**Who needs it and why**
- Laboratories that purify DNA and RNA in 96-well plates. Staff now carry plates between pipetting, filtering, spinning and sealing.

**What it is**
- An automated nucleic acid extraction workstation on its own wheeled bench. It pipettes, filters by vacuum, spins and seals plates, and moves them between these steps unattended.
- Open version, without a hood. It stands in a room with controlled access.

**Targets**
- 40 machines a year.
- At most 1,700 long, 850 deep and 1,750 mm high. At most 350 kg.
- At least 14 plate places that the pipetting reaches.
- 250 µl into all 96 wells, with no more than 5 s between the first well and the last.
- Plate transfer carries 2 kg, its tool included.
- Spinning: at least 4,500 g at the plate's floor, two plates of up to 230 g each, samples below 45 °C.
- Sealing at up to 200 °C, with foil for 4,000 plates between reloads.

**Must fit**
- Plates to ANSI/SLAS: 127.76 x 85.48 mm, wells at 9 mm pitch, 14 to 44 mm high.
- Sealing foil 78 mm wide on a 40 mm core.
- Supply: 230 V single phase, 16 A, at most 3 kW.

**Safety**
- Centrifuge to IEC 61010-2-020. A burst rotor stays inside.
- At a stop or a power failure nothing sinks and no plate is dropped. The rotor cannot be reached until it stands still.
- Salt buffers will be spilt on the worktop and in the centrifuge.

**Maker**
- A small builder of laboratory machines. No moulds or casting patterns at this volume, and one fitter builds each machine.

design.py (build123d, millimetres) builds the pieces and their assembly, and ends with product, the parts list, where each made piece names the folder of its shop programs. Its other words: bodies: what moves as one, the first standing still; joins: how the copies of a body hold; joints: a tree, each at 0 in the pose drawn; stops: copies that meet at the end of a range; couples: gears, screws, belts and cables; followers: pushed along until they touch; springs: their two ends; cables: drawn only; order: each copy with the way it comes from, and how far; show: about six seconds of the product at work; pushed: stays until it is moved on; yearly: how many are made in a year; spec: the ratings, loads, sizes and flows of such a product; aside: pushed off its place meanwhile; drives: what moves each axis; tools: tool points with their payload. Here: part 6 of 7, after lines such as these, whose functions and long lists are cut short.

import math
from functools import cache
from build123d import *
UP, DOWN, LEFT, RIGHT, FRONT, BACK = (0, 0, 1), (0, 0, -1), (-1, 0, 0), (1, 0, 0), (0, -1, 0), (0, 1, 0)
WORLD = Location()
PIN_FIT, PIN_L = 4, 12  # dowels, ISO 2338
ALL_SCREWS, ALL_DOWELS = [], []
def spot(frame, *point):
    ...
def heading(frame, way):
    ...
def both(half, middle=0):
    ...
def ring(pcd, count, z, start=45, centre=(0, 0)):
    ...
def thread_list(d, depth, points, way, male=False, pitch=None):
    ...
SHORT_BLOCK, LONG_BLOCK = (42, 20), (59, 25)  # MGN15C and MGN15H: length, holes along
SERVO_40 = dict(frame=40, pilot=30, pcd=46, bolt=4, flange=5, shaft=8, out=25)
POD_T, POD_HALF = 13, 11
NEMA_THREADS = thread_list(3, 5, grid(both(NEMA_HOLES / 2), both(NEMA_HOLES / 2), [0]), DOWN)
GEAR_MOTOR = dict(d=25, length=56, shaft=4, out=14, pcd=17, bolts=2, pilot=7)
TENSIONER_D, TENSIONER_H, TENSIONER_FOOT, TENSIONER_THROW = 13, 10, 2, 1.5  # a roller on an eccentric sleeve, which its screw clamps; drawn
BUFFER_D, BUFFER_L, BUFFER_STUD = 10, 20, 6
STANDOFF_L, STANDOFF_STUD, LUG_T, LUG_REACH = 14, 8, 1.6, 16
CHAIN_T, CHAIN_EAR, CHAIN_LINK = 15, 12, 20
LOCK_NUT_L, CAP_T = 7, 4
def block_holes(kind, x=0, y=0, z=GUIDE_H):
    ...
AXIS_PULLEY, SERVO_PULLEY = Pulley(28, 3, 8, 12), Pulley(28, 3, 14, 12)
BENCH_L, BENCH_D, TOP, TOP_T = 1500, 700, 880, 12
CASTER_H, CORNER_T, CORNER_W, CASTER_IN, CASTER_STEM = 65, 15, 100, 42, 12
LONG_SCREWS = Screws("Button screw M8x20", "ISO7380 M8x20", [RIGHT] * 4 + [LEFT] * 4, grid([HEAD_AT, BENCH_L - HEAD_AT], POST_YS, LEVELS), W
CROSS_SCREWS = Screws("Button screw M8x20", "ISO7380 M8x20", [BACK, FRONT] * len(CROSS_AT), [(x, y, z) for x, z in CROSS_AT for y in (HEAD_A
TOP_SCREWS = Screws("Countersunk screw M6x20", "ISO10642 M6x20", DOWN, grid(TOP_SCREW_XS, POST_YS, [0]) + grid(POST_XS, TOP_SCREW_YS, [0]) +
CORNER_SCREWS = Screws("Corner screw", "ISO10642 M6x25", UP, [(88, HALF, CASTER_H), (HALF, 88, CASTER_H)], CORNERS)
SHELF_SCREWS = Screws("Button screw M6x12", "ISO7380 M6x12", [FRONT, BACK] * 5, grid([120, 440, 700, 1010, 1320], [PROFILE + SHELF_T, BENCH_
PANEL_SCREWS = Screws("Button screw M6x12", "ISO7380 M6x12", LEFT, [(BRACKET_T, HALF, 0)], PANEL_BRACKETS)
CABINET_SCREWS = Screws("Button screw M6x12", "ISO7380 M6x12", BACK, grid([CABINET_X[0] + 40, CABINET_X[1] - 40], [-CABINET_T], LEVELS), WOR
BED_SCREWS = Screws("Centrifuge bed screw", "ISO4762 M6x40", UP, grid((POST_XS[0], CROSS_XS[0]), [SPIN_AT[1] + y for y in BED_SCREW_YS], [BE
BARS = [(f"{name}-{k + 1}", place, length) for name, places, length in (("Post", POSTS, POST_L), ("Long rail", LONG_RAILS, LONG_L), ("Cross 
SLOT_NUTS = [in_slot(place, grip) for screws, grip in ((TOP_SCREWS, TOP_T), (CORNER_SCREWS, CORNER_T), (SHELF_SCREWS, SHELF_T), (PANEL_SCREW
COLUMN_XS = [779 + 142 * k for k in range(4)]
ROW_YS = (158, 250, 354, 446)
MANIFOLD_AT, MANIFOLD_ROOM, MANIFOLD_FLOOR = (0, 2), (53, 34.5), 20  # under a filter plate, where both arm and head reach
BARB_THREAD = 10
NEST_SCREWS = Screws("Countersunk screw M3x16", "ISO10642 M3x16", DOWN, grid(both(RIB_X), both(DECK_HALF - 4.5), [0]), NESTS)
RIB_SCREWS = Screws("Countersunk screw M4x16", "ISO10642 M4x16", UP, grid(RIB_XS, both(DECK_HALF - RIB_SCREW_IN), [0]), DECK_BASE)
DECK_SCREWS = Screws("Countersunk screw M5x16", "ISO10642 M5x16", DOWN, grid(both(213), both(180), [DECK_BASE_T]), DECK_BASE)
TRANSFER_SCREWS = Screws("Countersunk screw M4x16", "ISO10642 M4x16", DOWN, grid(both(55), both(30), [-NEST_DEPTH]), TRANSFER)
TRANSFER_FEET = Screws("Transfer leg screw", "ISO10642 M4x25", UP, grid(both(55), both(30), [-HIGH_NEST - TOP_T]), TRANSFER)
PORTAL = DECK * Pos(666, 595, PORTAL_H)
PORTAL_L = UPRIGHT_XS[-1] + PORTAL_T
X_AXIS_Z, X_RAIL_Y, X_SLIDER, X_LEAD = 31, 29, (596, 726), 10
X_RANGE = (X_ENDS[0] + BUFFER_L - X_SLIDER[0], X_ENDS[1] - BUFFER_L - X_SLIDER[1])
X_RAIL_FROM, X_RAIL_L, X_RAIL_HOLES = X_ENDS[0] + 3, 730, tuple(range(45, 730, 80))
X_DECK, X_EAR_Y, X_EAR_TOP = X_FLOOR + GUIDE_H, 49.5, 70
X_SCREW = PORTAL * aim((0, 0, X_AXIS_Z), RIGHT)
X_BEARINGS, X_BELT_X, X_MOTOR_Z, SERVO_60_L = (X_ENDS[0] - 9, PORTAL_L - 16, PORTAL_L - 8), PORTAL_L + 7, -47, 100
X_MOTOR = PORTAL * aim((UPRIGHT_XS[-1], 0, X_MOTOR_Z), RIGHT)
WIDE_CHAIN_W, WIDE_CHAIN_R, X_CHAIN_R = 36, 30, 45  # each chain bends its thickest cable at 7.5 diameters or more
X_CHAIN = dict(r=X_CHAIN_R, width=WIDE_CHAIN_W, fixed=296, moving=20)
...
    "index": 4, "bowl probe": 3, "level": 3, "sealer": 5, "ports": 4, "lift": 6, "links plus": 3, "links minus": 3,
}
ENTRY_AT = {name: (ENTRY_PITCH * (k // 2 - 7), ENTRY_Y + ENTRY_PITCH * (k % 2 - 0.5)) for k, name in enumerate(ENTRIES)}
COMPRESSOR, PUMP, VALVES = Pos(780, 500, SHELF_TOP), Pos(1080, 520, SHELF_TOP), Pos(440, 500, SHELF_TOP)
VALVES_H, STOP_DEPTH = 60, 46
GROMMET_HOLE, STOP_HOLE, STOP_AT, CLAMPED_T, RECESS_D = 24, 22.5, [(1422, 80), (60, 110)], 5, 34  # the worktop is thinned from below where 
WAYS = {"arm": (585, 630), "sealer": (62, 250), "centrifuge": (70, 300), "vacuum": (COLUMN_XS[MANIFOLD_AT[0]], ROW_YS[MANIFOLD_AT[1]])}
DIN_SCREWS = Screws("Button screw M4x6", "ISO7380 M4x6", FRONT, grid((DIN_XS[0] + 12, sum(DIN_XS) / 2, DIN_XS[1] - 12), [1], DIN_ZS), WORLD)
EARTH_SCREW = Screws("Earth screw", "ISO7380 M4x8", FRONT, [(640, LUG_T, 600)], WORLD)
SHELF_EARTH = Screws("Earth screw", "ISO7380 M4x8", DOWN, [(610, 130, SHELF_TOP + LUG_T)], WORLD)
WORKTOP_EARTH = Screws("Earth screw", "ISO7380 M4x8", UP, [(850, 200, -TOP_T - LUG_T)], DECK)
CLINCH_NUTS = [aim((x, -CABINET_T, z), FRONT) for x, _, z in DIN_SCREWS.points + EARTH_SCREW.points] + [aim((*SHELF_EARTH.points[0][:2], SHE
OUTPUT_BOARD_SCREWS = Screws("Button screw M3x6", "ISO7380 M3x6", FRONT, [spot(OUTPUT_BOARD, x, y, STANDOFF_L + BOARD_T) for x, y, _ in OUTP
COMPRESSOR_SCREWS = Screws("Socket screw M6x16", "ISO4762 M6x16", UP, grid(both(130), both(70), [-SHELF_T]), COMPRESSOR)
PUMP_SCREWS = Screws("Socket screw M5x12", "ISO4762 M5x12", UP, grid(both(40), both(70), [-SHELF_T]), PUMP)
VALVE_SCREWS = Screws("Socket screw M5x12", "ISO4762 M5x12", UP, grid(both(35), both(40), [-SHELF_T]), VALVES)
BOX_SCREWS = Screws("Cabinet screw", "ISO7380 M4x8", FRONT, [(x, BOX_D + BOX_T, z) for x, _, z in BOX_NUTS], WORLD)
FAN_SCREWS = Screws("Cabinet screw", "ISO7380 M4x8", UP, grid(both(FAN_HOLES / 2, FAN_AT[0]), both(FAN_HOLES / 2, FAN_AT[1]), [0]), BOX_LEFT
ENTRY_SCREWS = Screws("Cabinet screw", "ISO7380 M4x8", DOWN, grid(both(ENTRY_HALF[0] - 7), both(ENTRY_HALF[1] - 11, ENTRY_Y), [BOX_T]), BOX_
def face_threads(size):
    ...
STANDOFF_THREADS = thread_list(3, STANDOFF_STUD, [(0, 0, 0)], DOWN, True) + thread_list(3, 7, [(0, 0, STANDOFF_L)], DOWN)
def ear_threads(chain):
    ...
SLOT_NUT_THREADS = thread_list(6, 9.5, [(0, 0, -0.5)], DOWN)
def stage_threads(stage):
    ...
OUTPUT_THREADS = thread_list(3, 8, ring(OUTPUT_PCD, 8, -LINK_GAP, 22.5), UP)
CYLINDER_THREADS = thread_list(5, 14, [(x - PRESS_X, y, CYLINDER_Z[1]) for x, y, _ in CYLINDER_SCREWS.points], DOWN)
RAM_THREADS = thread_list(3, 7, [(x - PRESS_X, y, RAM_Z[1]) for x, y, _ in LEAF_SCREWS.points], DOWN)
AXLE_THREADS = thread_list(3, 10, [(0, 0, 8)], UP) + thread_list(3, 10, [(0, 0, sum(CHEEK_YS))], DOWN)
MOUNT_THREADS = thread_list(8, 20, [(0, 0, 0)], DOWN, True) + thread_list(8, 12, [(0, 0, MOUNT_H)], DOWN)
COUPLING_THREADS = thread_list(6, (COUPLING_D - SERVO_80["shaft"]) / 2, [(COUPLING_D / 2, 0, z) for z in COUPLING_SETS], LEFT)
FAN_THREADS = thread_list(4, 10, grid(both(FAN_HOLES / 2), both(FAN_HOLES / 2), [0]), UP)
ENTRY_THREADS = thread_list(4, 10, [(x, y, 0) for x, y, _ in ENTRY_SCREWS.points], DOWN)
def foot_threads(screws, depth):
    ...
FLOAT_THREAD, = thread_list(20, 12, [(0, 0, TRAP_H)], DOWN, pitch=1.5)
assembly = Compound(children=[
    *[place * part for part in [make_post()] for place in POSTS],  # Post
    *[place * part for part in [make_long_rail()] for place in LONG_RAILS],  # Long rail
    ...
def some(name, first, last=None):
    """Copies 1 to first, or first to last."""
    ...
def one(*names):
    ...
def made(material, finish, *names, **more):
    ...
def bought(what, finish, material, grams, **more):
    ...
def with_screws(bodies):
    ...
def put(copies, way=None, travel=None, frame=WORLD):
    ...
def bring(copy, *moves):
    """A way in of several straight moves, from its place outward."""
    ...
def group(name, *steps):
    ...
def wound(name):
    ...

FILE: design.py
def drive_in(screws, frame=None, sunk=0, only=None):
    """The steps that drive a pattern's screws, or those in one of its frames, or those that come from one side."""
    steps = {}
    for k, (name, place) in enumerate(zip(screws.names(), screws.places())):
        if frame in (None, k // len(screws.points)):
            steps.setdefault(tuple(heading(place, UP)), []).append(name)
    return [{"put": names, "from": list(way), "travel": screws.length + sunk + 2} for way, names in steps.items() if only in (None, way)]


def press_in(dowels, way=None):
    return put(dowels.names(), way or dowels.way, PIN_L + 4, dowels.frame)


def screw_down(screws, blocks, places, shift):
    """A rail's screws; the blocks are slid aside for those that they cover."""
    step, = drive_in(screws)
    covered = [name for name, at in zip(screws.names(), screws.places()) if any((at.position - block.position).length < 35 for block in places)]
    return [{**step, "put": [name for name in step["put"] if name not in covered]}, {**step, "put": covered, "aside": {block: list(shift) for block in blocks}}]


def joint(name, kind, on, moves, frame, point=(0, 0, 0), way=UP, **more):
    return {"name": name, "type": kind, "on": on, "moves": moves, "at": spot(frame, *point), "axis": heading(frame, way), **more}


def rotor(name, on, frame):
    return joint(name, "hinge", on, name, frame)


def stop(name, at, *between):
    return {"joint": name, "at": at, "between": list(between)}


def drive(name, by, rated, peak, speed, brake=False):
    return {"joint": name, "by": by, "rated": rated, "peak": peak, "speed": speed, "brake": brake}


def via(body, frame, *points):
    """Points of a cable on one body: x, y, z and the way that it runs there."""
    return [[body, spot(frame, *p[:3]), heading(frame, Vector(p[3]).normalized())] for p in points]


def cable(d, finish, *runs):
    return {"d": d, "finish": finish, "through": [point for run in runs for point in run]}


ALU, PROFILE_ALU, STEEL, STAINLESS = "aluminium 6061-T6", "aluminium 6063-T6", "mild steel S235", "stainless steel 303"
SILVER, GREY, WHITE, DARK, BLACK = "#d2d4d8 paint", "#a3a29e paint", "#f1f1ee paint", "#4a4b4d paint", "#1c1c1d plastic"
BRIGHT = "anodised aluminium"
SET_SCREW = {"bought": "ISO4026 M3x3"}  # set screws, lock nuts and all screws that ride on an axis or the centrifuge go in with thread locker


def guide_pieces(name, what, kind, length, finish="steel"):
    return {f"{name} rail": bought(what, finish, "steel", round(1.06 * length)),
            f"{name} block": bought(what, "steel", "steel", round(1.45 * kind[0]), threads=thread_list(3, 5, block_holes(kind), DOWN))}


def bearing_pieces(name, size):
    return {f"{name} inner ring": {"bought": f"BEARING {size}"}, f"{name} outer ring": {"bought": f"BEARING {size}"}}


def motor_pieces(name, what, grams, finish="#8b8d9c paint", **more):
    return {f"{name} motor": bought(what, finish, "aluminium", round(0.8 * grams), **more), f"{name} rotor": bought(what, "steel", "steel", round(0.2 * grams))}


def pulley_pieces(name, pulley):
    grams = round(0.0085 * (pulley.r ** 2 - pulley.bore ** 2 / 4) * pulley.width) + 1
    return {f"{name} pulley": bought(f"timing pulley GT{pulley.pitch}, {pulley.teeth} teeth, bore {pulley.bore}", "aluminium", "aluminium", grams, threads=pulley.threads), f"{name} set screw": SET_SCREW}


def belt_piece(what):
    return bought(f"timing belt {what}", "black rubber", "rubber", 8)


def chain_pieces(name, chain):
    what = f"cable chain {CHAIN_T} x {chain['width']}, R{chain['r']}, {chain['fixed'] + chain['moving'] + round(math.pi * chain['r'])} long, with end brackets"
    return {f"{name} chain": bought(what, "#2a2a2a plastic", "PA6", round(0.3 * (chain["fixed"] + chain["moving"] + 100))),
            f"{name} chain end": bought(what, "#2a2a2a plastic", "PA6", 3, threads=ear_threads(chain))}


def chain_parts(name):
    return one(f"{name} chain") + some(f"{name} chain end", 2)


def rings(name, k=1):
    return [f"{name} inner ring-{k}", f"{name} outer ring-{k}"]


def pressed(name, k, shaft_copy, housing):
    return [[f"{name} inner ring-{k}", shaft_copy, "press"], [f"{name} outer ring-{k}", housing, "press"]]


def wheel(name, k=1):
    return [f"{name} pulley-{k}", f"{name} set screw-{k}"]


def fit_pulley(name, place, k=1, way=UP):
    return [put(f"{name} pulley-{k}", way, 30, place), put(f"{name} set screw-{k}", RIGHT, 20, place)]


def motor(name, k=1):
    return [f"{name} motor-{k}", f"{name} rotor-{k}"]


def tension(k, screw, frame, aside):
    """The belt has gone on slack, over the flanges; its tensioner comes down beside it, and is pushed in."""
    return [bring([f"Tensioner-{k}", f"Tensioner roller-{k}"], [5 * c for c in heading(frame, aside)], (0, 0, 30)), *drive_in(screw)]


def belted(follows, leads, wheels, belt):
    return {"follows": follows, "drive": leads, "between": wheels, "belt": belt}


def geared(follows, leads, ratio, *between):
    return {"follows": follows, "drive": leads, "ratio": ratio, "between": list(between), "unit": True}


def loaded(bar):
    """A bar with its slot nuts slid in from one end."""
    place, length = next((p, l) for name, p, l in BARS if name == bar)
    nuts = [f"Slot nut-{k + 1}" for k, (name, _) in enumerate(SLOT_NUTS) if name == bar]
    return group(bar.lower(), put(bar), *([put(nuts, UP, length, place)] if nuts else []))


def fit_bar(bar, way, travel=60):
    return [loaded(bar), put("@" + bar.lower(), way, travel)]


def fit_wall(k, *nuts):
    """A wall of the cabinet, with its first to its last clinch nut."""
    return [group(f"wall {k + 1}", put(CABINET_WALLS[k]), put(some("Clinch nut", *nuts), FRONT, 10)), put(f"@wall {k + 1}", DOWN, 30, BOX_WALLS[k])]


HEAD_UP = {"z": Z_RANGE[1]}
X_BALL_SCREW, LEAD_SET = "ball screw 1610, 786 long, with nut and lock nut", "miniature ball screw 0601, 107 long, with nut"
Y_UNIT, Z_UNIT = "ball screw stage KK6010, 350 stroke, with cover", "ball screw stage KK6005, 160 stroke, with cover"


def stage_pieces(name, what, stage):
    return {f"{name} stage": bought(what, SILVER, "steel", round(6.2 * stage["length"]), threads=stage_threads(stage)),
            f"{name} slider": bought(what, SILVER, "steel", 6 * stage["slider"], threads=thread_list(4, 10, stage_ears(stage, at=0), FRONT)),
            f"{name} screw": bought(what, "steel", "steel", round(0.8 * stage["length"]))}


LIFT_BALL_SCREW, STRAIN_WAVE = "ball screw 1210, 610 long, with nut", "strain wave reducer SHF-14-50-2UH, hollow, with crossed roller bearing"
SLIP_RING = "capsule slip ring 12.5, 8 ways, 2 A"


def joint_unit(k):
    """Gear, motor, belt and board of the shoulder (1) or the elbow (2)."""
    place = JOINTS[k - 1]
    return [group(f"gear {k}", put([f"Circular spline-{k}", f"Flexspline-{k}", f"Wave generator-{k}"]), *fit_pulley("Gear", place, k)), put(f"@gear {k}", UP, 80, place), *drive_in(GEAR_SCREWS, k - 1),
            group(f"joint motor {k}", put(f"Joint plate-{k}"), put(motor("Joint", k), DOWN, 20, place), *drive_in(JOINT_MOTOR_SCREWS, k - 1), *fit_pulley("Joint", place, k)),
            put(f"@joint motor {k}", UP, 70, place), put(some("Standoff", 4 * k + 1, 4 * k + 4), UP, 40, place), wound(f"Joint belt-{k}"),
            put(f"Drive board-{k + 1}", UP, 30, place), *drive_in(JOINT_BOARD_SCREWS, k - 1), put(f"Link cover-{k}", UP, 10, place), *drive_in(LINK_COVER_SCREWS, k - 1)]


DRAWER_UNIT = "stepper NEMA 17, 24 V, 0.4 N m, with encoder, lead screw Tr8 x 8 and nut"
AIR_UNIT, IDLER_UNIT = "guided air cylinder 32 x 63, FKM seals, with end switches", "idler roller 20 x 84, silicone, on its axle"
LOCK_UNIT = "solenoid guard lock, 24 V 8 W, locked by its spring, with two contacts that close when the bolt is down"
INDEX_UNIT = "solenoid index bolt, 24 V 8 W, drawn back by its spring, with a contact at each end of its stroke"
SPINDLE_BEARING = "deep groove ball bearing 6206-2Z C3, 30 x 62 x 16"
HATCH_UNIT = "worm gear motor, 24 V 6 W, 0.6 N m at 15 rpm, with encoder"
Z_SERVO = "servo motor 40 with built-in CAN drive, 24 V 100 W, 0.32 N m, absolute encoder, power-off brake"
TENSIONER_UNIT = "belt tensioning roller 13 x 7, on an eccentric sleeve with spanner flats, throw 1.5"


def reach(x, y, turn=0):
    """Joint values that bring the gripper over a place on the worktop, turned from square by an angle."""
    u, v = x - ARM_AT[0], y - ARM_AT[1]
    elbow = -math.acos((u * u + v * v - UPPER_L ** 2 - FORE_L ** 2) / (2 * UPPER_L * FORE_L))
    shoulder = math.degrees(math.atan2(u, -v) - math.atan2(FORE_L * math.sin(elbow), UPPER_L + FORE_L * math.cos(elbow))) - SHOULDER_POSE
    elbow = math.degrees(elbow) - ELBOW_POSE
    return {"shoulder": round(shoulder, 2), "elbow": round(elbow, 2), "wrist": round(turn - shoulder - elbow, 2)}


def over(column, row):
    return {"x": COLUMN_XS[column] - COLUMN_XS[3], "y": ROW_YS[row] - HEAD_Y}


def down_to(place):
    """The lift's value at which the held tray stands at a place."""
    return round(place.position.Z - spot(HAND, 0, 0, HELD_Z)[2], 1)


def act(seconds, *moves, **more):
    return {"move": {name: value for move in (*moves, more) for name, value in move.items()}, "seconds": seconds}


def lead(name, k=0, top=False, way=BACK):
    """Terminal k of a module on the hat rails; a number names a servo drive."""
    rail, x, wide, high, deep = MODULES[name] if name in MODULES else (1, SERVO_DRIVE_XS[name - 1], *SERVO_DRIVE)
    return (x + 7 - int(wide / 2) + 8 * k, deep - 14, DIN_ZS[rail] + (high / 2 - 8) * (1 if top else -1), way)


def fixed(*points):
    return via("bench", WORLD, *points)


def wire(d, finish, start, end, out=15):
    """A lead inside the cabinet, that bows out from one terminal to another."""
    middle = ((start[0] + end[0]) / 2, SERVO_DRIVE[2] + 15 + out, (start[2] + end[2]) / 2, (end[0] - start[0], 0, end[2] - start[2]))
    return cable(d, finish, fixed(start, middle, (*end[:3], FRONT)))


def leave(name, terminal):
    """Points from a terminal down through the cabinet's cable entry."""
    x, y, z = spot(BOX_FLOOR, *ENTRY_AT[name], 0)
    return [terminal, ((terminal[0] + x) / 2, y, (terminal[2] + z) / 2, (x - terminal[0], 0, z - terminal[2])), (x, y, z + 10, DOWN), (x, y, z - ENTRY_T - 6, DOWN)]


def outside(name, finish, terminal, *runs, rise=True):
    """A cable that leaves the cabinet, and turns in a drip loop toward the back, and up if it is to rise."""
    *_, (x, y, z, _) = points = leave(name, terminal)
    return cable(ENTRIES[name], finish, fixed(*points, (x, y + 50, z - 50, BACK), *[(x, y + 100, z + 40, UP)] * rise), *runs)


def valve_port(k, way=DOWN, x=-25):
    return (*spot(VALVES, x, 12 * k - 42, VALVES_H), way)


def lug(body, screws):
    return via(body, screws.places()[0], (LUG_REACH, 0, 0.6, LEFT))


def board_plug(x, z, way=BACK):
    return (*spot(OUTPUT_BOARD, x, z, STANDOFF_L + 6), way)


def through(way, u, v, going=UP):
    """Two points in a grommet of the worktop."""
    points = [(WAYS[way][0] + u, WAYS[way][1] + v, z, going) for z in (TOP - TOP_T - 12, TOP + 6)]
    return points if going == UP else points[::-1]


def under_rear_rail(x, z=0):
    """Out at the back of the frame, and up past the worktop's edge."""
    return [(x, BENCH_D - 60, 780 + z, BACK), (x, BENCH_D + 12, 850, UP)]


def gantry_trunk(k):
    """On behind the third upright and through the X chain to the bridge. k: its lane."""
    (x, y, z), r, side = X_CHAIN_AT, X_CHAIN_R, X_CHAIN_LANES[k]
    start, end, y = x - X_CHAIN["fixed"] - CHAIN_EAR, x - X_CHAIN["moving"] - CHAIN_EAR, y + side
    return [fixed((1020 + side, 400, 660, (0, 1, 0.6)), *under_rear_rail(1020 + side), (1020 + side, BENCH_D + 12, 1060, UP)),
            via("bench", PORTAL, (start - 8, y, z - r - 44, LEFT), (start - 30, y, z - r - 22, UP), (start - 8, y, z - r, RIGHT), (start + 30, y, z - r, RIGHT)),
            via("bridge", PORTAL, (x, y, z - r, RIGHT), (x + r, y, z, UP), (x, y, z + r, LEFT), (end - 14, y, z + r, LEFT), (end - 42, y, z + r + 28, UP), (end, y, X_EAR_TOP + 22, RIGHT))]


def y_chain_run(k):
    """One of the three 24 V and CAN leads, on through the Y chain and the Z belt's housing to the Z motor's drive."""
    (x, y, z), r, (u, v, _) = Y_CHAIN_AT, WIDE_CHAIN_R, ring(5, 3, 0, 90)[k]
    x, start, end, hole_z = x + 7 * (k - 1), y + Y_CHAIN["fixed"] + CHAIN_EAR, y + Y_CHAIN["moving"] + CHAIN_EAR, CARRIAGE_Z[1] + 42 + v
    return [via("bridge", BRIDGE, (-40, 700 + 4 * k, 60, (1, 0, 0.6)), (x, start + 30, z - r, FRONT), (x, start - 40, z - r, FRONT)),
            via("carriage", BRIDGE, (x, y, z - r, FRONT), (x, y - r, z, UP), (x, y, z + r, BACK), (x, end + 2, z + r, BACK), (-6, end + 24 + 4 * k, z + r + 2, LEFT),
                (-32 - u, end - 10, z + r + v, FRONT), (Z_BASE_X, HEAD_Y + 5 + u, hole_z, LEFT), (Z_TAB_X + 6 - u, HEAD_Y - 31, hole_z, FRONT),
                (-110 - 4 * k, HEAD_Y - 60, 112, (-0.5, 0, -1)), (Z_MOTOR_X + 4 - 4 * k, HEAD_Y - 50, 70, DOWN), z_drive_plug(k, 0, BACK))]


def z_drive_plug(k, row, way):
    """row 0: the leads come in; row 1: they go on."""
    return (Z_MOTOR_X + 4 - 4 * k, HEAD_Y - SERVO_40["frame"] / 2 - Z_SOCKET_T, CARRIAGE_Z[1] + Z_SOCKET_Z[1] - 4 - 6 * row, way)


def z_chain_run(k):
    """One of the three leads from the Z motor's drive, through the Z chain to the piston motor's."""
    (x, y, _), r, side, (u, v, _) = Z_CHAIN_AT, Z_CHAIN["r"], 3.2 * (k - 1), ring(5, 3, 0, 90)[k]
    return [via("carriage", BRIDGE, z_drive_plug(k, 1, FRONT), (x + 6, y + side - 4, 68, UP), (x + 8, y + side, CARRIAGE_Z[1] + CHAIN_EAR + 6, UP), (x + r, y + side, CARRIAGE_Z[1] + CHAIN_EAR + 6, DOWN), (x + r, y + side, CARRIAGE_Z[1] - 30, DOWN)),
            via("head", BRIDGE * Pos(Z_CHAIN_AT), (r, side, 0, DOWN), (0, side, -r, LEFT), (-r, side, 0, UP), (-r, side, Z_CHAIN["moving"] + CHAIN_EAR, UP)),
            via("head", HEAD, (BACK_XS[1] - 3, u - 42, v + 214, LEFT), (42, u - 30, 196, (-0.5, 0.7, -1))), via("head", PISTON_MOTOR, (SERVO_40["frame"] / 2 + POD_T / 2, -2 * side, 2 - PISTON_SERVO_L, UP))]


def into_sealer(u, v, port, du, dv):
    """From the worktop's grommet in at the sealer's rear panel."""
    y, z = SEALER_PORTS[port]
    return [fixed((300, 275 + 3 * v, 700 + 3 * u, LEFT), *through("sealer", u, v)), via("bench", SEALER, (-56, y + 26, z - 8 + dv, (0, -1, 0.5)), (-28, y + du, z + dv, RIGHT), (10, y + du, z + dv, RIGHT))]


def into_column(k):
    """One of four cables, up through the worktop and the arm's base."""
    u, v, _ = ring(9, 4, 0, 210)[k]
    return [fixed((800, 400 + 10 * k, 700, (-1, 1, 0.3)), *through("arm", u, v)), via("bench", ARM, *((ARM_WAY[0] + u, ARM_WAY[1] + v, z, UP) for z in (-BASE_T - 6, SPIGOT_H + 6)))]


def lift_chain_run(k):
    """One of the links' three 24 V and CAN leads, up behind the spine, and through the lift's chain, its duct and the shoulder's gear."""
    r, side, (u, v, _) = LIFT_CHAIN["r"], 3.2 * (k - 1), ring(3.8, 3, 0, 90)[k]
    x, y, duct_x, duct_z = LIFT_RUN_XS[0], LIFT_CHAIN_AT[1] + side, DUCT_AT[0] + u, DUCT_AT[1] + v
    return [via("bench", ARM, (34, 176 + side, 190, UP), (-2, 183 + side, 400, UP), (-22, 174 + side, 442, (-1, -0.5, 0)), (x, y, LIFT_END_ZS[0] + 10, DOWN), (x, y, LIFT_END_ZS[0] - 16, DOWN)),
            via("lift", ARM * Pos(LIFT_CHAIN_AT), (-r, side, 0, DOWN), (0, side, -r, RIGHT), (r, side, 0, UP), (r, side, LIFT_CHAIN["moving"] + CHAIN_EAR + 4, UP)),
            via("lift", ARM, (duct_x, DUCT_YS[1] - 2, duct_z, FRONT), (duct_x, DUCT_YS[0], duct_z, FRONT), (26 + u, 86, 493 + v, (0.6, -1, -0.1)), (33 + u, 64, 488 + v, FRONT), (24 + u, 30, 486 + v, (-1, -1.5, -0.3)),
                (u, -v, 458, DOWN), (u, -v, SHOULDER_Z[0], DOWN)),
            via("upper arm", JOINTS[0], (v, -u, 46, UP), (18, side, 62, RIGHT), (JOINT_BOARD_X - 20, side, JOINT_BOARD_Z + 7, RIGHT))]


def behind_press(k):
    """A lead from the heat controller, out under the mains cover, up behind the rear cheek and back in through its upper window."""
    return via("bench", SEALER, (60 + 3 * k, 32, 44, BACK), (62 + 3 * k, 60, 46, BACK), (80 + 3 * k, 76, 80, (0.5, 0, 1)), (112 + 3 * k, 74, 130, (0.5, 0, 1)), (170, 70, 190 + 3 * k, (1, 0, 0.4)), (250, 56, 200 + 3 * k, (1, -0.3, 0)))


def sealer_plug(k, x, z, way):
    return (*spot(SEALER_BOARDS[k], x, z, STANDOFF_L + 6), way)


MAINS, EARTH, POWER, SIGNAL, SERVO, HOSE = "black rubber", "#7fa832 plastic", "#b3261e plastic", "#8d9094 plastic", "#c9cacc plastic", "#5b8fc9 plastic"
LIFT_PLUG_Y = SPINE_YS[1] + STANDOFF_L + 6
DRAWER_NEST = SEALER * Pos(DRAWER_NEST_X, 0, DRAWER_Z[0] + 8)
BUCKET_NEST = BUCKETS[0] * Pos(0, -BUCKET_BIAS, BUCKET_FLOOR)
OVER_THE_BUCKET = reach(*spot(BUCKET_NEST, 0, 0, 0)[:2], SPIN_TURN)
BY_THE_DECK, BY_THE_LID = (640, 255), spot(HAND, 0, 0, 0)[:2]
CABINET_WALLS = one("Cabinet floor", "Cabinet roof", "Cabinet fan side", "Cabinet switch side")

product = {
    "name": "Automated nucleic acid extraction workstation",
    "yearly": 40,
    "pieces": {
        "Buffer": bought("urethane buffer 10 x 20, M4 stud", "black rubber", "rubber", 3, threads=thread_list(4, BUFFER_STUD, [(0, 0, 0)], DOWN, True)),
        "Standoff": bought("hexagon standoff M3 x 14, male and female", "brass", "brass", 3, threads=STANDOFF_THREADS),
        **made("FR4", "green", "Drive board"),
        **made(PROFILE_ALU, BRIGHT, "Post", "Long rail", "Cross rail"),
        **made(ALU, "#8e8e8d paint", "Worktop"),
        **made(ALU, BRIGHT, "Corner plate", "Deck base", "High rib", "Low rib", "Transfer nest", "Transfer leg"),
        **made(ALU, GREY, "Nest plate"),
        **made("steel DC01", "#e4e5e0 paint", "Left shelf", "Right shelf", "Front panel", "Panel bracket"),
        **made("PA12", "#e4e5e0 paint", "Panel corner"),
        **made("acetal (POM)", "white plastic", "Manifold"),
        **made("silicone", "#c8c8c8 rubber", "Manifold gasket"),
        "Slot nut": bought("slot nut 8, M6", "zinc steel", "steel", 10, threads=SLOT_NUT_THREADS),
        "Caster": bought("levelling caster, 150 kg, stem M12 x 12", WHITE, "aluminium", 480, threads=thread_list(12, CASTER_STEM, [(0, 0, CASTER_H)], UP, True)),
        "Tray": bought("deep reservoir, microplate format, 44 high", "#eab500 plastic", "PP", 70, prop=True),
        "Filter plate": bought("96-well silica filter plate", BLACK, "PP", 90, prop=True),
        "Hose barb": bought("bulkhead hose barb 6, M10 x 20", "stainless steel", "stainless steel", 18, threads=thread_list(10, MANIFOLD_FLOOR, [(0, 0, 0)], UP, True)),
        **made(ALU, GREY, "Upright", "Motor upright", "Portal plate", "X tail block", "X drive block", "Clamp", "Front beam"),
        **made(ALU, "#45423e paint", "Portal foot"),
        **made(PROFILE_ALU, GREY, "X channel"),
        **made("aluminium 5052-H32", GREY, "X cover"),
        **made("aluminium 5052-H32", SILVER, "X tray", "X hanger", "Y tray"),
        **made(PROFILE_ALU, SILVER, "Bridge beam"),
        **made(ALU, SILVER, "Adapter", "Front foot", "Gusset", "Y carriage", "Y motor plate", "Z motor plate", "Head bracket"),
        **made(ALU, BRIGHT, "X slider", "X bearing cap", "Seal plate", "Bearing plate", "Capture plate", "Piston plate", "Head pillar", "Stool leg", "Stool plate"),
        **made(ALU, "#d6d7d2 paint", "Back plate", "Cylinder block", "Ejector plate"),
        **made("steel C45", "blackened steel", "Front post"),
        **made(STAINLESS, "stainless steel", "Tip cone", "Ejector rod"),
        "Tip ring": {"bought": "ORING 3x1"},
        **made("stainless steel 304", "stainless steel", "Piston", "Ejector spring"),
        **made("PA12", BLACK, "X housing"),
        **made("PA12", WHITE, "Y housing", "Z housing", "Y chain bracket"),
        **made("PA12", "#d6d7d2 paint", "Hood"),
        **guide_pieces("X", "linear guide MGN15C, 730 long, two blocks", SHORT_BLOCK, X_RAIL_L),
        **guide_pieces("Front", "linear guide MGN15H, 770 long, two blocks", LONG_BLOCK, FRONT_RAIL_L, "#a4877a paint"),
        **bearing_pieces("X", "6000"), **bearing_pieces("Lead foot", "684"), **bearing_pieces("Lead top", "625"),
        **stage_pieces("Y", Y_UNIT, Y_STAGE), **stage_pieces("Z", Z_UNIT, Z_STAGE),
        **motor_pieces("X", "servo motor 60, 200 W, 0.64 N m, absolute encoder, with leads", 950, GREY),
        **motor_pieces("Y", "servo motor 60, 200 W, 0.64 N m, absolute encoder", 950),
        **motor_pieces("Z", Z_SERVO, 700), "Z socket": bought(Z_SERVO, "stainless steel", "zinc", 20),
        **motor_pieces("Piston", "servo motor 40 with built-in CAN drive, 24 V 50 W, 0.16 N m, absolute encoder", 390),
        **pulley_pieces("Axis", AXIS_PULLEY), **pulley_pieces("Servo", SERVO_PULLEY), **pulley_pieces("Lead", LEAD_PULLEY), **pulley_pieces("Piston", PISTON_PULLEY),
        "X belt": belt_piece("GT3, 240 x 10"), "Y belt": belt_piece("GT3, 213 x 10"), "Z belt": belt_piece("GT3, 189 x 10"), "Piston belt": belt_piece("GT2, 254 x 6"),
        "Tensioner": bought(TENSIONER_UNIT, "steel", "steel", 4), "Tensioner roller": bought(TENSIONER_UNIT, "steel", "steel", 4), **made(ALU, BRIGHT, "Tensioner spacer"),
        **chain_pieces("X", X_CHAIN), **chain_pieces("Y", Y_CHAIN), **chain_pieces("Z", Z_CHAIN),
        "X screw": bought(X_BALL_SCREW, "steel", "steel", 1130, threads=thread_list(10, LOCK_NUT_L, [(0, 0, PORTAL_L)], UP, True, 1)),
        "X nut": bought(X_BALL_SCREW, "steel", "steel", 190),
        "X lock nut": bought("bearing lock nut M10 x 1", "blackened steel", "steel", 5, threads=thread_list(10, LOCK_NUT_L, [(0, 0, 0)], UP, False, 1)),
        "Lead screw": bought(LEAD_SET, "steel", "steel", 21), "Lead nut": bought(LEAD_SET, "steel", "steel", 15),
        "Portal dowel": {"bought": "ISO2338 10x20"},
        "Dowel": {"bought": f"ISO2338 {PIN_FIT}x{PIN_L}"},
        "Cup seal": bought("FKM cup seal 4 x 7 x 2.5", "black rubber", "rubber FKM", 0.1),
        "Tips": bought("96 pipette tips of 300 microlitres in their carrier", "#e6e8e4 plastic", "PP", 55),
        "Tip rack": bought("tip rack, microplate format", "#e6e7e1 plastic", "PP", 75, prop=True),
        **made(STEEL, "#6f6f72 paint", "Pedestal"),
        **made("steel DC01", "#6f6f72 paint", "Belt cover"),
        **made(ALU, WHITE, "Arm base", "Shoulder", "Shoulder cover", "Upper arm", "Forearm", "Wrist deck"),
        **made(ALU, "black paint", "Spine", "Lift stop", "Lift carriage", "Column top"),
        **made(PROFILE_ALU, "#e6e7ee paint", "Column", inside="black paint"),
        **made("aluminium 5052-H32", WHITE, "Column strip", "Link cover"),
        **made("aluminium 5052-H32", BRIGHT, "Joint plate", "Wrist plate", "Lift chain plate"),
        **made("PA12", BLACK, "Lift duct"),
        **chain_pieces("Lift", LIFT_CHAIN),
        **made("PA12", "#c2613a paint", "Column cap"),
        **made(ALU, BRIGHT, "Lift bearing cap"),
        **made(ALU, "#7d6658 paint", "Gripper case"),
        **made(ALU, "#9b968f paint", "Gripper base", "Gripper plate"),
        **made("stainless spring steel 301", "stainless steel", "Finger"),
        **made(STAINLESS, "stainless steel", "Wrist shaft", "Idler shaft", "Pinion"),
        **made("brass C360", "brass", "Rear rack", "Front rack", "Idler spacer"),
        **made("rubber NBR", "black rubber", "Finger pad"),
        **guide_pieces("Lift", "linear guide MGN15C, 290 long, two blocks, black", SHORT_BLOCK, LIFT_RAIL_L, "blackened steel"),
        **bearing_pieces("Lift", "608"), **bearing_pieces("Idler", "625"), **bearing_pieces("Wrist", "6804"),
        **motor_pieces("Lift", "brushless servo motor 40, 24 V 100 W, 0.32 N m, batteryless multi-turn absolute encoder RS-485, power-off brake", 650),
        **motor_pieces("Joint", "flat brushless motor 43, 24 V 70 W, 0.13 N m, batteryless multi-turn absolute encoder RS-485", 160, "aluminium", threads=face_threads(JOINT_MOTOR)),
        **motor_pieces("Wrist", "flat brushless motor 32, 24 V 30 W, 0.05 N m, batteryless multi-turn absolute encoder RS-485", 80, "aluminium", threads=face_threads(WRIST_MOTOR)),

        **motor_pieces("Gripper", "gear motor 25, 24 V 4 W, 0.35 N m, with encoder and power-off brake", 120, "steel", threads=face_threads(GEAR_MOTOR)),
        **pulley_pieces("Gear", GEAR_PULLEY), **pulley_pieces("Joint", JOINT_PULLEY), **pulley_pieces("Wrist", WRIST_PULLEY), **pulley_pieces("Idler", IDLER_PULLEY), **pulley_pieces("Wrist motor", WRIST_PINION),
        "Lift belt": belt_piece("GT3, 210 x 10"), "Joint belt": belt_piece("GT3, 207 x 6"), "Wrist belt": belt_piece("GT2, 188 x 6"), "Idler belt": belt_piece("GT2, 168 x 6"),
        "Lift screw": bought(LIFT_BALL_SCREW, "blackened steel", "steel", 490, threads=thread_list(8, LOCK_NUT_L, [(0, 0, BASE_T)], UP, True, 1)),
        "Lift nut": bought(LIFT_BALL_SCREW, "steel", "steel", 120),
        "Lift lock nut": bought("bearing lock nut M8 x 1", "blackened steel", "steel", 4, threads=thread_list(8, LOCK_NUT_L, [(0, 0, 0)], UP, False, 1)),
        "Wrist lock nut": bought("slim bearing lock nut M20 x 0.75", "blackened steel", "steel", 4, threads=thread_list(20, 4, [(0, 0, 0)], UP, False, 0.75)),
        "Circular spline": bought(STRAIN_WAVE, "steel", "steel", 300), "Flexspline": bought(STRAIN_WAVE, "steel", "steel", 170, threads=OUTPUT_THREADS), "Wave generator": bought(STRAIN_WAVE, "steel", "steel", 80),
        "Slip ring stator": bought(SLIP_RING, BLACK, "PA6", 6), "Slip ring rotor": bought(SLIP_RING, BLACK, "PA6", 5),
        "Port panel": bought("socket panel: Ethernet, tool and signal ports", "#2b2d2f plastic", "ABS", 45),
        "Joint bush": bought("cable bushing 16 x 12", BLACK, "PA6", 1),
        "Wrist plug": bought("push-in blanking plug 10", "#f1f1ee plastic", "PE", 1),
        "Jaw pin": {"bought": "ISO2338 3x8"}, "Set screw": SET_SCREW,
        **made(ALU, "#dcdcda paint", "Riser", "Drawer"),
        **made(ALU, BRIGHT, "Sealer base", "Front cheek", "Rear cheek", "Case pillar", "Stepper bracket", "Carrier", "Press head", "Platen", "Table post", "Hatch stand", "Lantern", "Slinger", "Bed bar"),
        **made("steel DC01", "#ecece7 paint", "Sealer hood", "Sealer side", "Sealer rear"),
        **made("PA12", DARK, "Bezel", "Door"),
        **made("PA12", "white plastic", "Film chute"),
        **made("PA12", "#7a542c paint", "Lid"),
        **made("acetal (POM)", "#6d7477 plastic", "Roll hub", "Roll cradle", "Anvil"),
        **made(STAINLESS, "stainless steel", "Roll spindle", "Feed roller", "Shutter hub", "Index disc"),
        **made("stainless steel 420", "stainless steel", "Knife", "Film bar"),
        **made("stainless spring steel 301", "stainless steel", "Knife leaf", flexible=True),
        **made("PPS-GF40", "#7b4a26 plastic", "Insulator"),
        **made(STEEL, "#77777a paint", "Centrifuge bed", "Bowl floor", "Guard ring", "Guard rim", "Bowl top"),
        **made("stainless steel 304", "stainless steel", "Shutter"), **made("copper", "nickel", "Film table"), **made("galvanised steel DX51D", "zinc steel", "Mains cover"),
        "Table fan": bought("fan 40 x 20, 24 V 4 W, 30 m3/h", BLACK, "PBT", 35),
        **made("aluminium 7075-T6", BRIGHT, "Yoke", "Bucket"),
        **made("alloy steel 42CrMo4", "blackened steel", "Bucket pin"), **made("alloy steel 42CrMo4", "nickel", "Spindle"), **made("phosphor bronze", "bronze", "Bucket bush"),
        **made("steel C45", "nickel", "Spindle housing"), **made("steel C45", "blackened steel", "Inner spacer", "Outer spacer", "Catch sleeve"),
        **guide_pieces("Drawer", "linear guide MGN15C, 260 long, one block", SHORT_BLOCK, DRAWER_RAIL_L),
        **bearing_pieces("Feed", "688"), "Spindle inner ring": bought(SPINDLE_BEARING, "steel", "steel", 75), "Spindle outer ring": bought(SPINDLE_BEARING, "steel", "steel", 125),
        **motor_pieces("Drawer", DRAWER_UNIT, 420, "blackened steel", threads=NEMA_THREADS), "Drawer nut": bought(DRAWER_UNIT, "bronze", "bronze", 14),
        "Drawer stop": {"bought": f"ISO2338 {DRAWER_STOP_D}x{DRAWER_STOP_L}"},
        **motor_pieces("Feed", "stepper NEMA 17, 24 V, 0.16 N m", 170, "blackened steel", threads=NEMA_THREADS),
        "Hatch motor": bought(HATCH_UNIT, "blackened steel", "steel", 164, threads=HATCH_THREADS), "Hatch rotor": bought(HATCH_UNIT, "steel", "steel", 6),
        **motor_pieces("Spindle", "servo motor 80, 1 kW, 1.7 N m at 5500 rpm, absolute encoder, vibration sensor", 3000, "blackened steel"),
        "Foot": bought("rubber foot 36 x 20, M6 stud", "black rubber", "rubber", 28, threads=thread_list(6, 7, [(0, 0, 0)], UP, True)),
        "Screen": bought("touch panel 5.7 inch, 24 V 3 W", "#515356 plastic", "glass", 130),
        "Door spring": bought("torsion spring, wire 0.7, 6 across, 8 turns, legs 14", "stainless steel", "stainless spring steel 301", 0.5, flexible=True),
        "Door switch": bought("magnetic safety switch, two contacts, 24 V 0.4 A", "#e3c21a plastic", "PA6", 8),
        "Door pin": {"bought": f"ISO2338 {DOOR_PIN[0]}x{DOOR_PIN[1]}"}, "Door magnet": {"bought": "MAGNET 6x3"}, "Knife nut": {"bought": "ISO4032 M3"},
        "Film roll": bought("sealing foil 78 wide, 610 m on a 40 core", "#6d7477 paint", "aluminium", 4200),
        "Air cylinder": bought(AIR_UNIT, "aluminium", "aluminium", 1100, threads=CYLINDER_THREADS), "Air ram": bought(AIR_UNIT, "steel", "steel", 650, threads=RAM_THREADS),
        "Heater": bought("cartridge heater 6.5 x 80, 230 V 250 W", "stainless steel", "stainless steel", 14),
        "Platen sensor": bought("probe 6.5 x 30: Pt100 sensor and thermal cut-out 240 C", "stainless steel", "stainless steel", 6),
        "Suction elbow": bought("swivel elbow barb 4, M5", "stainless steel", "stainless steel", 5, threads=thread_list(5, 5, [(0, 0, 0)], DOWN, True)),
        "Pinch axle": bought(IDLER_UNIT, "steel", "steel", 30, threads=AXLE_THREADS), "Pinch roller": bought(IDLER_UNIT, "#b5432e rubber", "silicone", 35),
        "Heat controller": bought("temperature controller with solid-state relay and 8 A fuse, 230 V", BLACK, "PC", 210),
        "Mount": bought("rubber mount 30 x 25, M8 male and female", "black rubber", "rubber", 48, threads=MOUNT_THREADS),
        "Coupling": bought("flexible disc coupling 44 x 50, bores 19, 12 N m", "aluminium", "aluminium", 170, threads=COUPLING_THREADS),
        "Spindle lock nut": bought("self-locking bearing nut M30 x 1.5", "blackened steel", "steel", 26, threads=thread_list(SPINDLE_D_IN, LOCK_NUT_L, [(0, 0, 0)], UP, False, 1.5)),
        "Shaft seal": bought("radial shaft seal 40 x 62 x 7, FKM", "black rubber", "rubber FKM", 22), "Collar ring": bought("O-ring 75 x 2.5, FKM", "black rubber", "rubber FKM", 2),
        "Bowl probe": bought("screw-in temperature probe Pt1000, M6", "stainless steel", "stainless steel", 10, threads=thread_list(PROBE_D, BOWL_FLOOR_T, [(0, 0, 0)], UP, True)),
        "Drain barb": bought("hose barb 6, M10 x 10", "stainless steel", "stainless steel", 13, threads=thread_list(BARB_THREAD, BOWL_FLOOR_T, [(0, 0, 0)], UP, True)),
        "Index lock": bought(INDEX_UNIT, "blackened steel", "steel", 110), "Index bolt": bought(INDEX_UNIT, "stainless steel", "stainless steel", 22),
        "Pin washer": bought("large washer ISO 7093, 8.4 x 24 x 2", "stainless steel", "stainless steel", 6),
        "Shutter bush": bought("flanged polymer plain bush 30 x 34, flange 52", "#d8d2b8 plastic", "acetal (POM)", 5),
        "Lock": bought(LOCK_UNIT, "#b3261e plastic", "steel", 110), "Lock bolt": bought(LOCK_UNIT, "stainless steel", "stainless steel", 20),
        "Spindle set screw": {"bought": "ISO4026 M6x10"}, "Hub set screw": {"bought": "ISO4026 M4x16"}, "Shutter set screw": {"bought": "ISO4026 M4x10"},
        **made("galvanised steel DX51D", "zinc steel", "Electrics panel", "Cabinet floor", "Cabinet roof", "Cabinet fan side", "Cabinet switch side", "Cabinet door"),
        **made("FR4", "green", "Output board"),
        "Hat rail": bought("top-hat rail 35 x 7.5, 560 long", "zinc steel", "steel", 180),
        "Mains inlet": bought("mains terminal with filter and earth bar, 230 V 16 A", "#c9c9c4 plastic", "PC", 300),
        "Isolator": bought("two-pole isolator switch 230 V 20 A, for a 22 hole", "#8e9196 plastic", "PC", 110, threads=thread_list(22, 8, [(0, 0, 0)], DOWN, True, 1.5)),
        "Isolator handle": bought("lockable isolator handle, M22 x 1.5", "#c4231b plastic", "PC", 35, threads=thread_list(22, 10, [(0, 0, 0)], DOWN, False, 1.5)),
        "Fan": bought("fan 92, 24 V 3 W", BLACK, "PBT", 95, threads=FAN_THREADS),
        "Cable entry": bought("split cable entry frame, 30 ways, with strain-relief grommets", BLACK, "PA6", 230, threads=ENTRY_THREADS),
        "Breaker": bought("earth-leakage breaker with fuse function, 230 V 16 A 30 mA", "#e8e8e4 plastic", "PC", 220),
        "Contactor": bought("safety contactor, four poles, 20 A, coil 24 V", "#8e9196 plastic", "PC", 400),
        "Spindle contactor": bought("safety contactor, three poles, 9 A, coil 24 V", "#8e9196 plastic", "PC", 350),
        "Load contactor": bought("contactor for motor and heater loads, three poles, 9 A, coil 24 V", "#8e9196 plastic", "PC", 350),
        "Spindle drive": bought("spindle servo drive 230 V 1.5 kW, with brake chopper, safe stop 1, safe torque off and Pt1000 input, without dynamic brake", "#2f3134 plastic", "PC", 1400),
        "Stop relay": bought("two-channel emergency stop relay, 24 V, with two instant contacts and two delayed by 30 s", "#e3c21a plastic", "PC", 190),
        "Standstill monitor": bought("safety standstill monitor, senses the motor's phases, 24 V 3 W, with three contacts that close at standstill", "#e3c21a plastic", "PC", 180),
        "Brake resistor": bought("brake resistor 50 ohm 500 W, 20 kJ in 25 s, in a vented case, with thermal switch", "aluminium", "aluminium", 1200),
        "Logic supply": bought("power supply 230 V to 24 V 120 W", "aluminium", "aluminium", 600),
        "Motor supply": bought("power supply 230 V to 24 V 960 W", "aluminium", "aluminium", 2400),
        "Fuse block": bought("24 V distributor: three slow fuses 15 A, two fuses 5 A, CAN terminals with a 60 ohm termination", "#8e9196 plastic", "PC", 190),
        "Ethernet switch": bought("Ethernet switch, five ports, 24 V 4 W", "#3a4c66 plastic", "PC", 260),
        "Computer": bought("fanless computer and motion controller, EtherCAT and CAN, eight digital inputs and eight protected outputs of 500 mA, 24 V 30 W", "#3b3d40 paint", "aluminium", 1300),
        "Valve terminal": bought("valve terminal 24 V: spring-return 5/2 platen valve, dump valve, vacuum changeover valve, filter regulator, pressure and vacuum sensors", "aluminium", "aluminium", 900, threads=foot_threads(VALVE_SCREWS, 12)),
        "Servo drive": bought("servo drive 230 V 200 W, with safe torque off and dynamic brake", "#2f3134 plastic", "PC", 900),
        "Compressor": bought("oil-free compressor 230 V 550 W, 8 l tank, pressure switch, thermal cut-out", "#3466a5 paint", "steel", 15500, threads=foot_threads(COMPRESSOR_SCREWS, 16)),
        "Vacuum pump": bought("diaphragm vacuum pump 24 V 60 W", "#4c4e52 paint", "aluminium", 3800, threads=foot_threads(PUMP_SCREWS, 12)),
        "Trap": bought("vacuum trap bottle 2 l, its cap with two hose ports and an M20 x 1.5 port", "#e9e9e4 plastic", "PP", 330, threads=[FLOAT_THREAD]),
        "Level switch": bought("float switch, PP, M20 x 1.5, 24 V 0.5 A, opens as the float rises", "white plastic", "PP", 20, threads=[{**FLOAT_THREAD, "male": True}]),
        "Vacuum filter": bought("hydrophobic PTFE filter disc 50, 0.2 micron, which shuts when wetted", "white plastic", "PP", 15),
        "Grommet": bought("snap bushing 24 x 20, for panels to 6", BLACK, "PA6", 3),
        "Sealer grommet": bought("snap bushing 16 x 12", BLACK, "PA6", 2),
        "Gland": bought("cable gland M16 x 1.5, for 4.5 to 10", "#8d9094 plastic", "PA6", 7, threads=thread_list(GLAND_D, 8, [(0, 0, 0)], DOWN, True, 1.5)),
        "Gland nut": bought("lock nut M16 x 1.5", "#8d9094 plastic", "PA6", 1, threads=thread_list(GLAND_D, 5, [(0, 0, 0)], UP, False, 1.5)),
        "Clinch nut": {"bought": "CLINCH M4"},
        "Earth lug": bought("earth ring lug M4 with toothed lock washer", "tin", "copper", 2),
        "Stop button": bought("emergency stop button 22, two contacts", "#c4231b plastic", "PC", 60, threads=thread_list(22, CLAMPED_T + 6, [(0, 0, -1)], DOWN, True, 1.5)),
        "Stop button nut": bought("ring nut M22 x 1.5", BLACK, "PA6", 3, threads=thread_list(22, 5, [(0, 0, 0)], UP, False, 1.5)),
        "Lead plug": bought("keyed in-line servo plug and socket", "#b9babc plastic", "PA6", 12),

        **{s.name: {"bought": s.standard} for s in ALL_SCREWS},
    },
    "bodies": with_screws({
        "bench": [],
        "bridge": one("X slider", "X nut", "X hanger", "Adapter", "Front foot", "Bridge beam", "Y stage", "Y motor plate", "Y motor", "Y belt", "Y housing", "Y tray", "Y chain", "Y chain end") + ["X chain end-2", "Earth lug-6"] + some("X block", 4) + some("Front block", 2) + some("Gusset", 2),
        "x screw": one("X screw", "X lock nut") + some("X inner ring", 3) + wheel("Axis"),
        "x rotor": one("X rotor") + wheel("Servo"),
        "carriage": one("Y slider", "Y carriage", "Y chain bracket", "Z stage", "Z motor plate", "Z motor", "Z socket", "Z belt", "Z housing", "Z chain", "Z chain end") + ["Y chain end-2"],
        "y screw": one("Y screw") + wheel("Axis", 2),
        "y rotor": one("Y rotor") + wheel("Servo", 2),
        "z screw": one("Z screw") + wheel("Axis", 3),
        "z rotor": one("Z rotor") + wheel("Axis", 4),
        "head": one("Z slider", "Head bracket", "Back plate", "Cylinder block", "Seal plate", "Bearing plate", "Piston motor", "Stool plate", "Hood") + ["Buffer-5", "Z chain end-2", "Tensioner spacer-1"] + some("Tensioner", 2) + some("Cup seal", 96) + some("Tip cone", 96) + some("Tip ring", 96)
                + some("Head pillar", 2) + some("Stool leg", 2) + some("Piston belt", 2) + some("Lead foot outer ring", 4) + some("Lead top outer ring", 4) + some("Ejector spring", 4),
        "pistons": one("Capture plate", "Piston plate") + some("Piston", 96) + some("Lead nut", 4),
        "ejector": one("Ejector plate") + some("Ejector rod", 4),
        "tips": one("Tips"),
        **{f"lead screw {k}": [f"Lead screw-{k}", f"Lead foot inner ring-{k}", f"Lead top inner ring-{k}"] + wheel("Lead", k) for k in range(1, 5)},
        "piston rotor": one("Piston rotor") + wheel("Piston"),
        "lift": one("Lift carriage", "Lift nut", "Shoulder", "Shoulder cover", "Flexspline", "Joint bush", "Lift duct") + ["Lift chain end-2"] + some("Lift block", 4),
        "lift screw": one("Lift screw", "Lift lock nut") + some("Lift inner ring", 3) + wheel("Axis", 5),
        "lift rotor": one("Lift rotor") + wheel("Axis", 6),
        "upper arm": one("Upper arm") + [copy for name in ("Link cover", "Joint plate", "Circular spline", "Joint motor", "Joint belt") for copy in some(name, 2)] + some("Standoff", 5, 12) + some("Drive board", 2, 3),
        **{f"{name} input": [f"Wave generator-{k}"] + wheel("Gear", k) for k, name in ((1, "shoulder"), (2, "elbow"))},
        **{f"{name} rotor": [f"Joint rotor-{k}"] + wheel("Joint", k) for k, name in ((1, "shoulder"), (2, "elbow"))},
        "forearm": one("Forearm", "Wrist plug", "Wrist deck", "Wrist plate", "Wrist motor", "Wrist belt", "Idler belt", "Slip ring stator") + ["Flexspline-2", "Joint bush-2", "Drive board-4", "Tensioner-3"] + some("Idler outer ring", 2) + some("Wrist outer ring", 2),
        "wrist rotor": one("Wrist rotor") + wheel("Wrist motor"),
        **{f"tensioner {k}": [f"Tensioner roller-{k}"] for k in (1, 2, 3)},
        "idler": one("Idler shaft", "Idler spacer") + some("Idler inner ring", 2) + wheel("Lead", 5) + wheel("Idler"),
        "hand": one("Wrist shaft", "Wrist lock nut", "Slip ring rotor", "Gripper case", "Gripper base", "Gripper plate", "Gripper motor") + some("Wrist inner ring", 2) + wheel("Wrist") + some("Jaw pin", 2)
                + ["Tray-8"],
        "pinion": one("Gripper rotor", "Pinion", "Set screw"),
        "rear jaw": one("Rear rack", "Finger", "Finger pad"),
        "front jaw": ["Front rack-1", "Finger-2", "Finger pad-2"],
        "drawer": one("Drawer block", "Drawer nut", "Carrier", "Drawer", "Table post", "Film table"),
        "door": one("Door", "Door magnet"),
        "drawer screw": one("Drawer rotor"),
        "platen": one("Air ram", "Insulator", "Platen", "Platen sensor", "Knife", "Knife leaf", "Suction elbow") + ["Earth lug-5"] + some("Knife nut", 2) + some("Heater", 2) + some("Set screw", 2, 4),
        "feed roller": one("Feed rotor", "Feed roller", "Feed inner ring") + ["Set screw-5"],
        "pinch roller": one("Pinch roller"),
        "roll": one("Film roll", "Roll spindle") + some("Roll hub", 2) + some("Hub set screw", 2),
        "rotor": one("Spindle rotor", "Coupling", "Spindle", "Spindle lock nut", "Inner spacer", "Slinger", "Index disc", "Yoke") + some("Spindle set screw", 3) + some("Spindle inner ring", 2) + some("Bucket pin", 4) + some("Pin washer", 4),
        "front bucket": ["Bucket-1"] + some("Bucket bush", 2),
        "rear bucket": ["Bucket-2"] + some("Bucket bush", 3, 4),
        "index": one("Index bolt"),
        "shutter": one("Hatch rotor", "Shutter", "Shutter hub", "Shutter set screw"),
        "lock": one("Lock bolt"),
    }),
    "joins": [
        *[[bracket, "Front panel-1", "weld"] for bracket in some("Panel bracket", 4)],  # spot welds
        *[[corner, "Front panel-1", "glue"] for corner in some("Panel corner", 2)],
        *[[tray, holder, "rests"] for tray, holder in zip(some("Tray", 7), ["Nest plate-1"] * 2 + ["Nest plate-2"] * 4 + ["Transfer nest-1"])],
        ["Filter plate-1", "Manifold gasket-1", "rests"], ["Filter plate-2", "Nest plate-1", "rests"],
        ["Manifold-1", "Deck base-1", "rests"],
        ["Manifold gasket-1", "Manifold-1", "rests"],
        *[[dowel, "Worktop-1", "press"] for dowel in some("Portal dowel", 2)],
        *[[pin, dowels.holder, "press"] for dowels in ALL_DOWELS for pin in dowels.names()],
        ["X inner ring-1", "X screw-1", "press"], *pressed("X", 2, "X screw-1", "X drive block-1"), *pressed("X", 3, "X screw-1", "X drive block-1"),
        *[[f"Clamp-{k + 1}", f"Front post-{k % 2 + 1}", "clamp"] for k in range(4)],
        *[[f"Lead {end} inner ring-{k}", f"Lead screw-{k}", "press"] for k in range(1, 5) for end in ("foot", "top")],
        *[[bearing, "Bearing plate-1", "glue"] for bearing in some("Lead top outer ring", 4)],  # medium-strength retaining compound with activator; it sets while the screws stand on their foot bearings, and leaves no end play
        *[[cone, "Cylinder block-1", "glue"] for cone in some("Tip cone", 96)],  # retaining compound, which also seals the joint
        ["Tip rack-1", "Nest plate-4", "rests"],
        *pressed("Lift", 1, "Lift screw-1", "Arm base-1"), *pressed("Lift", 2, "Lift screw-1", "Arm base-1"), *pressed("Lift", 3, "Lift screw-1", "Column top-1"),
        *[join for k in (1, 2) for join in pressed("Idler", k, "Idler shaft-1", "Wrist deck-1") + pressed("Wrist", k, "Wrist shaft-1", "Wrist deck-1")],
        ["Slip ring rotor-1", "Wrist shaft-1", "glue"], ["Port panel-1", "Column-1", "glue"], ["Joint bush-1", "Shoulder-1", "glue"], ["Joint bush-2", "Forearm-1", "glue"], ["Wrist plug-1", "Forearm-1", "snap"],
        *[[pin, "Gripper base-1", "glue"] for pin in some("Jaw pin", 2)],
        *[[f"Finger pad-{k}", f"Finger-{k}", "glue"] for k in (1, 2)],
        *[[f"Foot-{k}", f"Riser-{k}", "rests"] for k in range(1, 5)],
        *[[pin, "Sealer base-1", "press"] for pin in some("Drawer stop", 2)],
        *[[copy, "Bezel-1", "glue"] for copy in one("Screen", "Door switch") + some("Door pin", 2)], ["Door magnet-1", "Door-1", "glue"],
        *pressed("Feed", 1, "Feed roller-1", "Front cheek-1"),
        *[[f"Bucket bush-{k + 1}", f"Bucket-{k // 2 + 1}", "press"] for k in range(4)],
        *[[copy, "Guard ring-1", "weld"] for copy in one("Bowl floor", "Guard rim")],  # all round, from both sides
        ["Shaft seal-1", "Spindle housing-1", "press"], ["Slinger-1", "Spindle-1", "glue"],
        *[join for k in (1, 2) for join in pressed("Spindle", k, "Spindle-1", "Spindle housing-1")], ["Shutter bush-1", "Bowl top-1", "press"],
        *[[f"{name}-1", f"Hat rail-{size[0] + 1}", "snap"] for name, size in MODULES.items()],
        *[[copy, "Hat rail-2", "snap"] for copy in some("Servo drive", 2)],
        *[[copy, "Worktop-1", "snap"] for copy in some("Grommet", len(WAYS))],
        *[[wall, "Electrics panel-1", "weld"] for wall in CABINET_WALLS],  # spot welds
        ["Sealer grommet-1", "Sealer rear-1", "snap"],
        *[[nut, sheet, "press"] for nut, sheet in zip(some("Clinch nut", 16), ["Electrics panel-1"] * 7 + ["Right shelf-1"] + CABINET_WALLS[:1] * 3 + CABINET_WALLS[1:2] * 3 + CABINET_WALLS[2:])],
        *[[trap, "Left shelf-1", "rests"] for trap in some("Trap", 3)], ["Vacuum filter-1", "Trap-2", "press"],
    ],
    "joints": [
        joint("x", "slide", "bench", "bridge", PORTAL, (X_SLIDER[0], 0, X_AXIS_Z), RIGHT, range=X_RANGE, after=HEAD_UP, flexes="X chain-1"),
        joint("y", "slide", "bridge", "carriage", Y_SCREW, (0, 0, Y_STAGE["at"]), range=Y_RANGE, after=HEAD_UP, flexes="Y chain-1"),
        joint("z", "slide", "carriage", "head", Z_SCREW, (0, 0, Z_STAGE["at"]), range=Z_RANGE, flexes="Z chain-1"),
        joint("pistons", "slide", "head", "pistons", HEAD, (0, 0, CAPTURE_Z[1]), range=(-EJECT_STROKE, PISTON_STROKE), after=HEAD_UP),
        joint("ejector", "slide", "head", "ejector", HEAD, (0, 0, -BLOCK_H), range=(-EJECT_STROKE, 0)),
        joint("tips", "slide", "head", "tips", HEAD, (0, 0, TIP_TOP), DOWN, range=(0, 20), after=HEAD_UP, comes_out=True, holds_by=["Tips-1", "Tip ring-1"]),
        rotor("x screw", "bench", X_SCREW * Pos(0, 0, X_BEARINGS[1])), rotor("x rotor", "bench", X_MOTOR),
        rotor("y screw", "bridge", Y_SCREW * Pos(0, 0, Y_STAGE["length"])), rotor("y rotor", "bridge", BRIDGE * Y_MOTOR),
        rotor("z screw", "carriage", Z_SCREW * Pos(0, 0, Z_STAGE["length"])), rotor("z rotor", "carriage", BRIDGE * Z_MOTOR),
        *[rotor(f"lead screw {k + 1}", "head", HEAD * Pos(*p, BEARING_PLATE_Z)) for k, p in enumerate(LEAD_SCREWS)],
        rotor("piston rotor", "head", PISTON_PULLEY_AT),
        # The lift runs at any time; its lowest place is free only over the open centrifuge
        joint("lift", "slide", "bench", "lift", ARM, (0, LIFT_Y, LIFT_CARRIAGE_Z[0]), range=LIFT_RANGE, after={**OVER_THE_BUCKET, "lock": LOCK_STROKE, "hatch": 180}, flexes="Lift chain-1"),
        joint("shoulder", "hinge", "lift", "upper arm", UPPER, (0, 0, UPPER_H), range=both(SHOULDER_SWING, -SHOULDER_POSE)),
        joint("elbow", "hinge", "upper arm", "forearm", UPPER, (UPPER_L, 0, 0), range=both(ELBOW_SWING, -ELBOW_POSE)),
        joint("wrist", "hinge", "forearm", "hand", WRIST, range=both(WRIST_SWING)),
        joint("grip", "slide", "hand", "rear jaw", JAWS[0], (sum(RACK_XS) / 2, 0, sum(RACK_ZS) / 2), BACK, range=(0, JAW_STROKE)),
        joint("front jaw", "slide", "hand", "front jaw", JAWS[1], (sum(RACK_XS) / 2, 0, sum(RACK_ZS) / 2), BACK, range=(0, JAW_STROKE)),
        rotor("lift screw", "bench", LIFT_SCREW), rotor("lift rotor", "bench", LIFT_MOTOR),
        *[rotor(f"{name} input", "upper arm", place * Pos(0, 0, JOINT_PLATE_Z)) for name, place in zip(("shoulder", "elbow"), JOINTS)],
        *[rotor(f"{name} rotor", "upper arm", place * Pos(JOINT_MOTOR_X, 0, JOINT_PLATE_Z)) for name, place in zip(("shoulder", "elbow"), JOINTS)],
        rotor("idler", "forearm", IDLER * Pos(0, 0, BOSS_TOP)), rotor("wrist rotor", "forearm", WRIST_DRIVE), rotor("pinion", "hand", HAND * Pos(0, 0, RACK_ZS[1])),
        *[rotor(f"tensioner {k + 1}", on, place * Pos(0, 0, TENSIONER_H / 2)) for k, (on, place) in enumerate(zip(("head", "head", "forearm"), TENSIONERS))],
        joint("drawer", "slide", "bench", "drawer", SEALER, (CARRIER_XS[0], 0, DRAWER_AXIS_Z), RIGHT, range=(-DRAWER_STROKE, 0)),
        rotor("drawer screw", "bench", SEALER * DRAWER_MOTOR),
        joint("door", "hinge", "bench", "door", DOOR_HINGE, way=FRONT, range=(0, 90 - DOOR_REST)),
        joint("platen", "slide", "bench", "platen", SEALER, (PRESS_X, 0, CYLINDER_Z[0]), range=(-PLATEN_STROKE, 0), after={"drawer": -DRAWER_STROKE}),
        joint("film feed", "hinge", "bench", "feed roller", FEED), rotor("pinch roller", "bench", PINCH * Pos(0, 0, CHEEK_YS[1])),
        joint("roll", "hinge", "bench", "roll", ROLL, lifts_off=True),  # its weight keeps it in the open cradles
        joint("spindle", "hinge", "bench", "rotor", SPIN, (0, 0, SPINDLE_BEARINGS[0])),
        *[joint(name, "hinge", "rotor", name, place, way=LEFT, range=(0, 90), holds_by="load") for name, place in zip(("front bucket", "rear bucket"), BUCKETS)],
        joint("lock", "slide", "bench", "lock", SPIN * LOCK_AT, range=(0, LOCK_STROKE)),
        joint("index", "slide", "bench", "index", SPIN * INDEX_AT, way=DOWN, range=(0, LOCK_STROKE)),
        joint("hatch", "hinge", "bench", "shutter", SPIN, (0, 0, LID_Z[0]), range=(0, 180), after={"lock": LOCK_STROKE}),
    ],
    "stops": [
        stop("x", X_RANGE[0], "X slider-1", "Buffer-1"), stop("x", X_RANGE[1], "X slider-1", "Buffer-3"),
        *[stop("y", end, "Y slider-1", "Y stage-1") for end in Y_RANGE], *[stop("z", end, "Z slider-1", "Z stage-1") for end in Z_RANGE],
        stop("pistons", -EJECT_STROKE, "Capture plate-1", "Seal plate-1"), stop("pistons", PISTON_STROKE, "Piston plate-1", "Buffer-5"),
        stop("ejector", 0, "Ejector plate-1", "Cylinder block-1"),
        stop("lift", LIFT_RANGE[0], "Lift carriage-1", "Buffer-6"), stop("lift", LIFT_RANGE[1], "Lift carriage-1", "Buffer-8"),
        stop("grip", JAW_STROKE, "Rear rack-1", "Jaw pin-1"), stop("front jaw", JAW_STROKE, "Front rack-1", "Jaw pin-2"),
        stop("grip", 0, "Finger pad-1", "Tray-8"), stop("front jaw", 0, "Finger pad-2", "Tray-8"),  # when empty, the jaws close 3 further, to their pins
        stop("drawer", -DRAWER_STROKE, "Carrier-1", "Drawer stop-1"), stop("drawer", 0, "Carrier-1", "Drawer stop-2"),
        stop("door", 90 - DOOR_REST, "Door-1", "Bezel-1"),
        *[stop("platen", end, "Air ram-1", "Air cylinder-1") for end in (-PLATEN_STROKE, 0)],
        *[stop("lock", end, "Lock bolt-1", "Lock-1") for end in (0, LOCK_STROKE)],
        *[stop("index", end, "Index bolt-1", "Index lock-1") for end in (0, LOCK_STROKE)],
        stop("front bucket", 0, "Bucket-1", "Yoke-1"), stop("rear bucket", 0, "Bucket-2", "Yoke-1"),
    ],
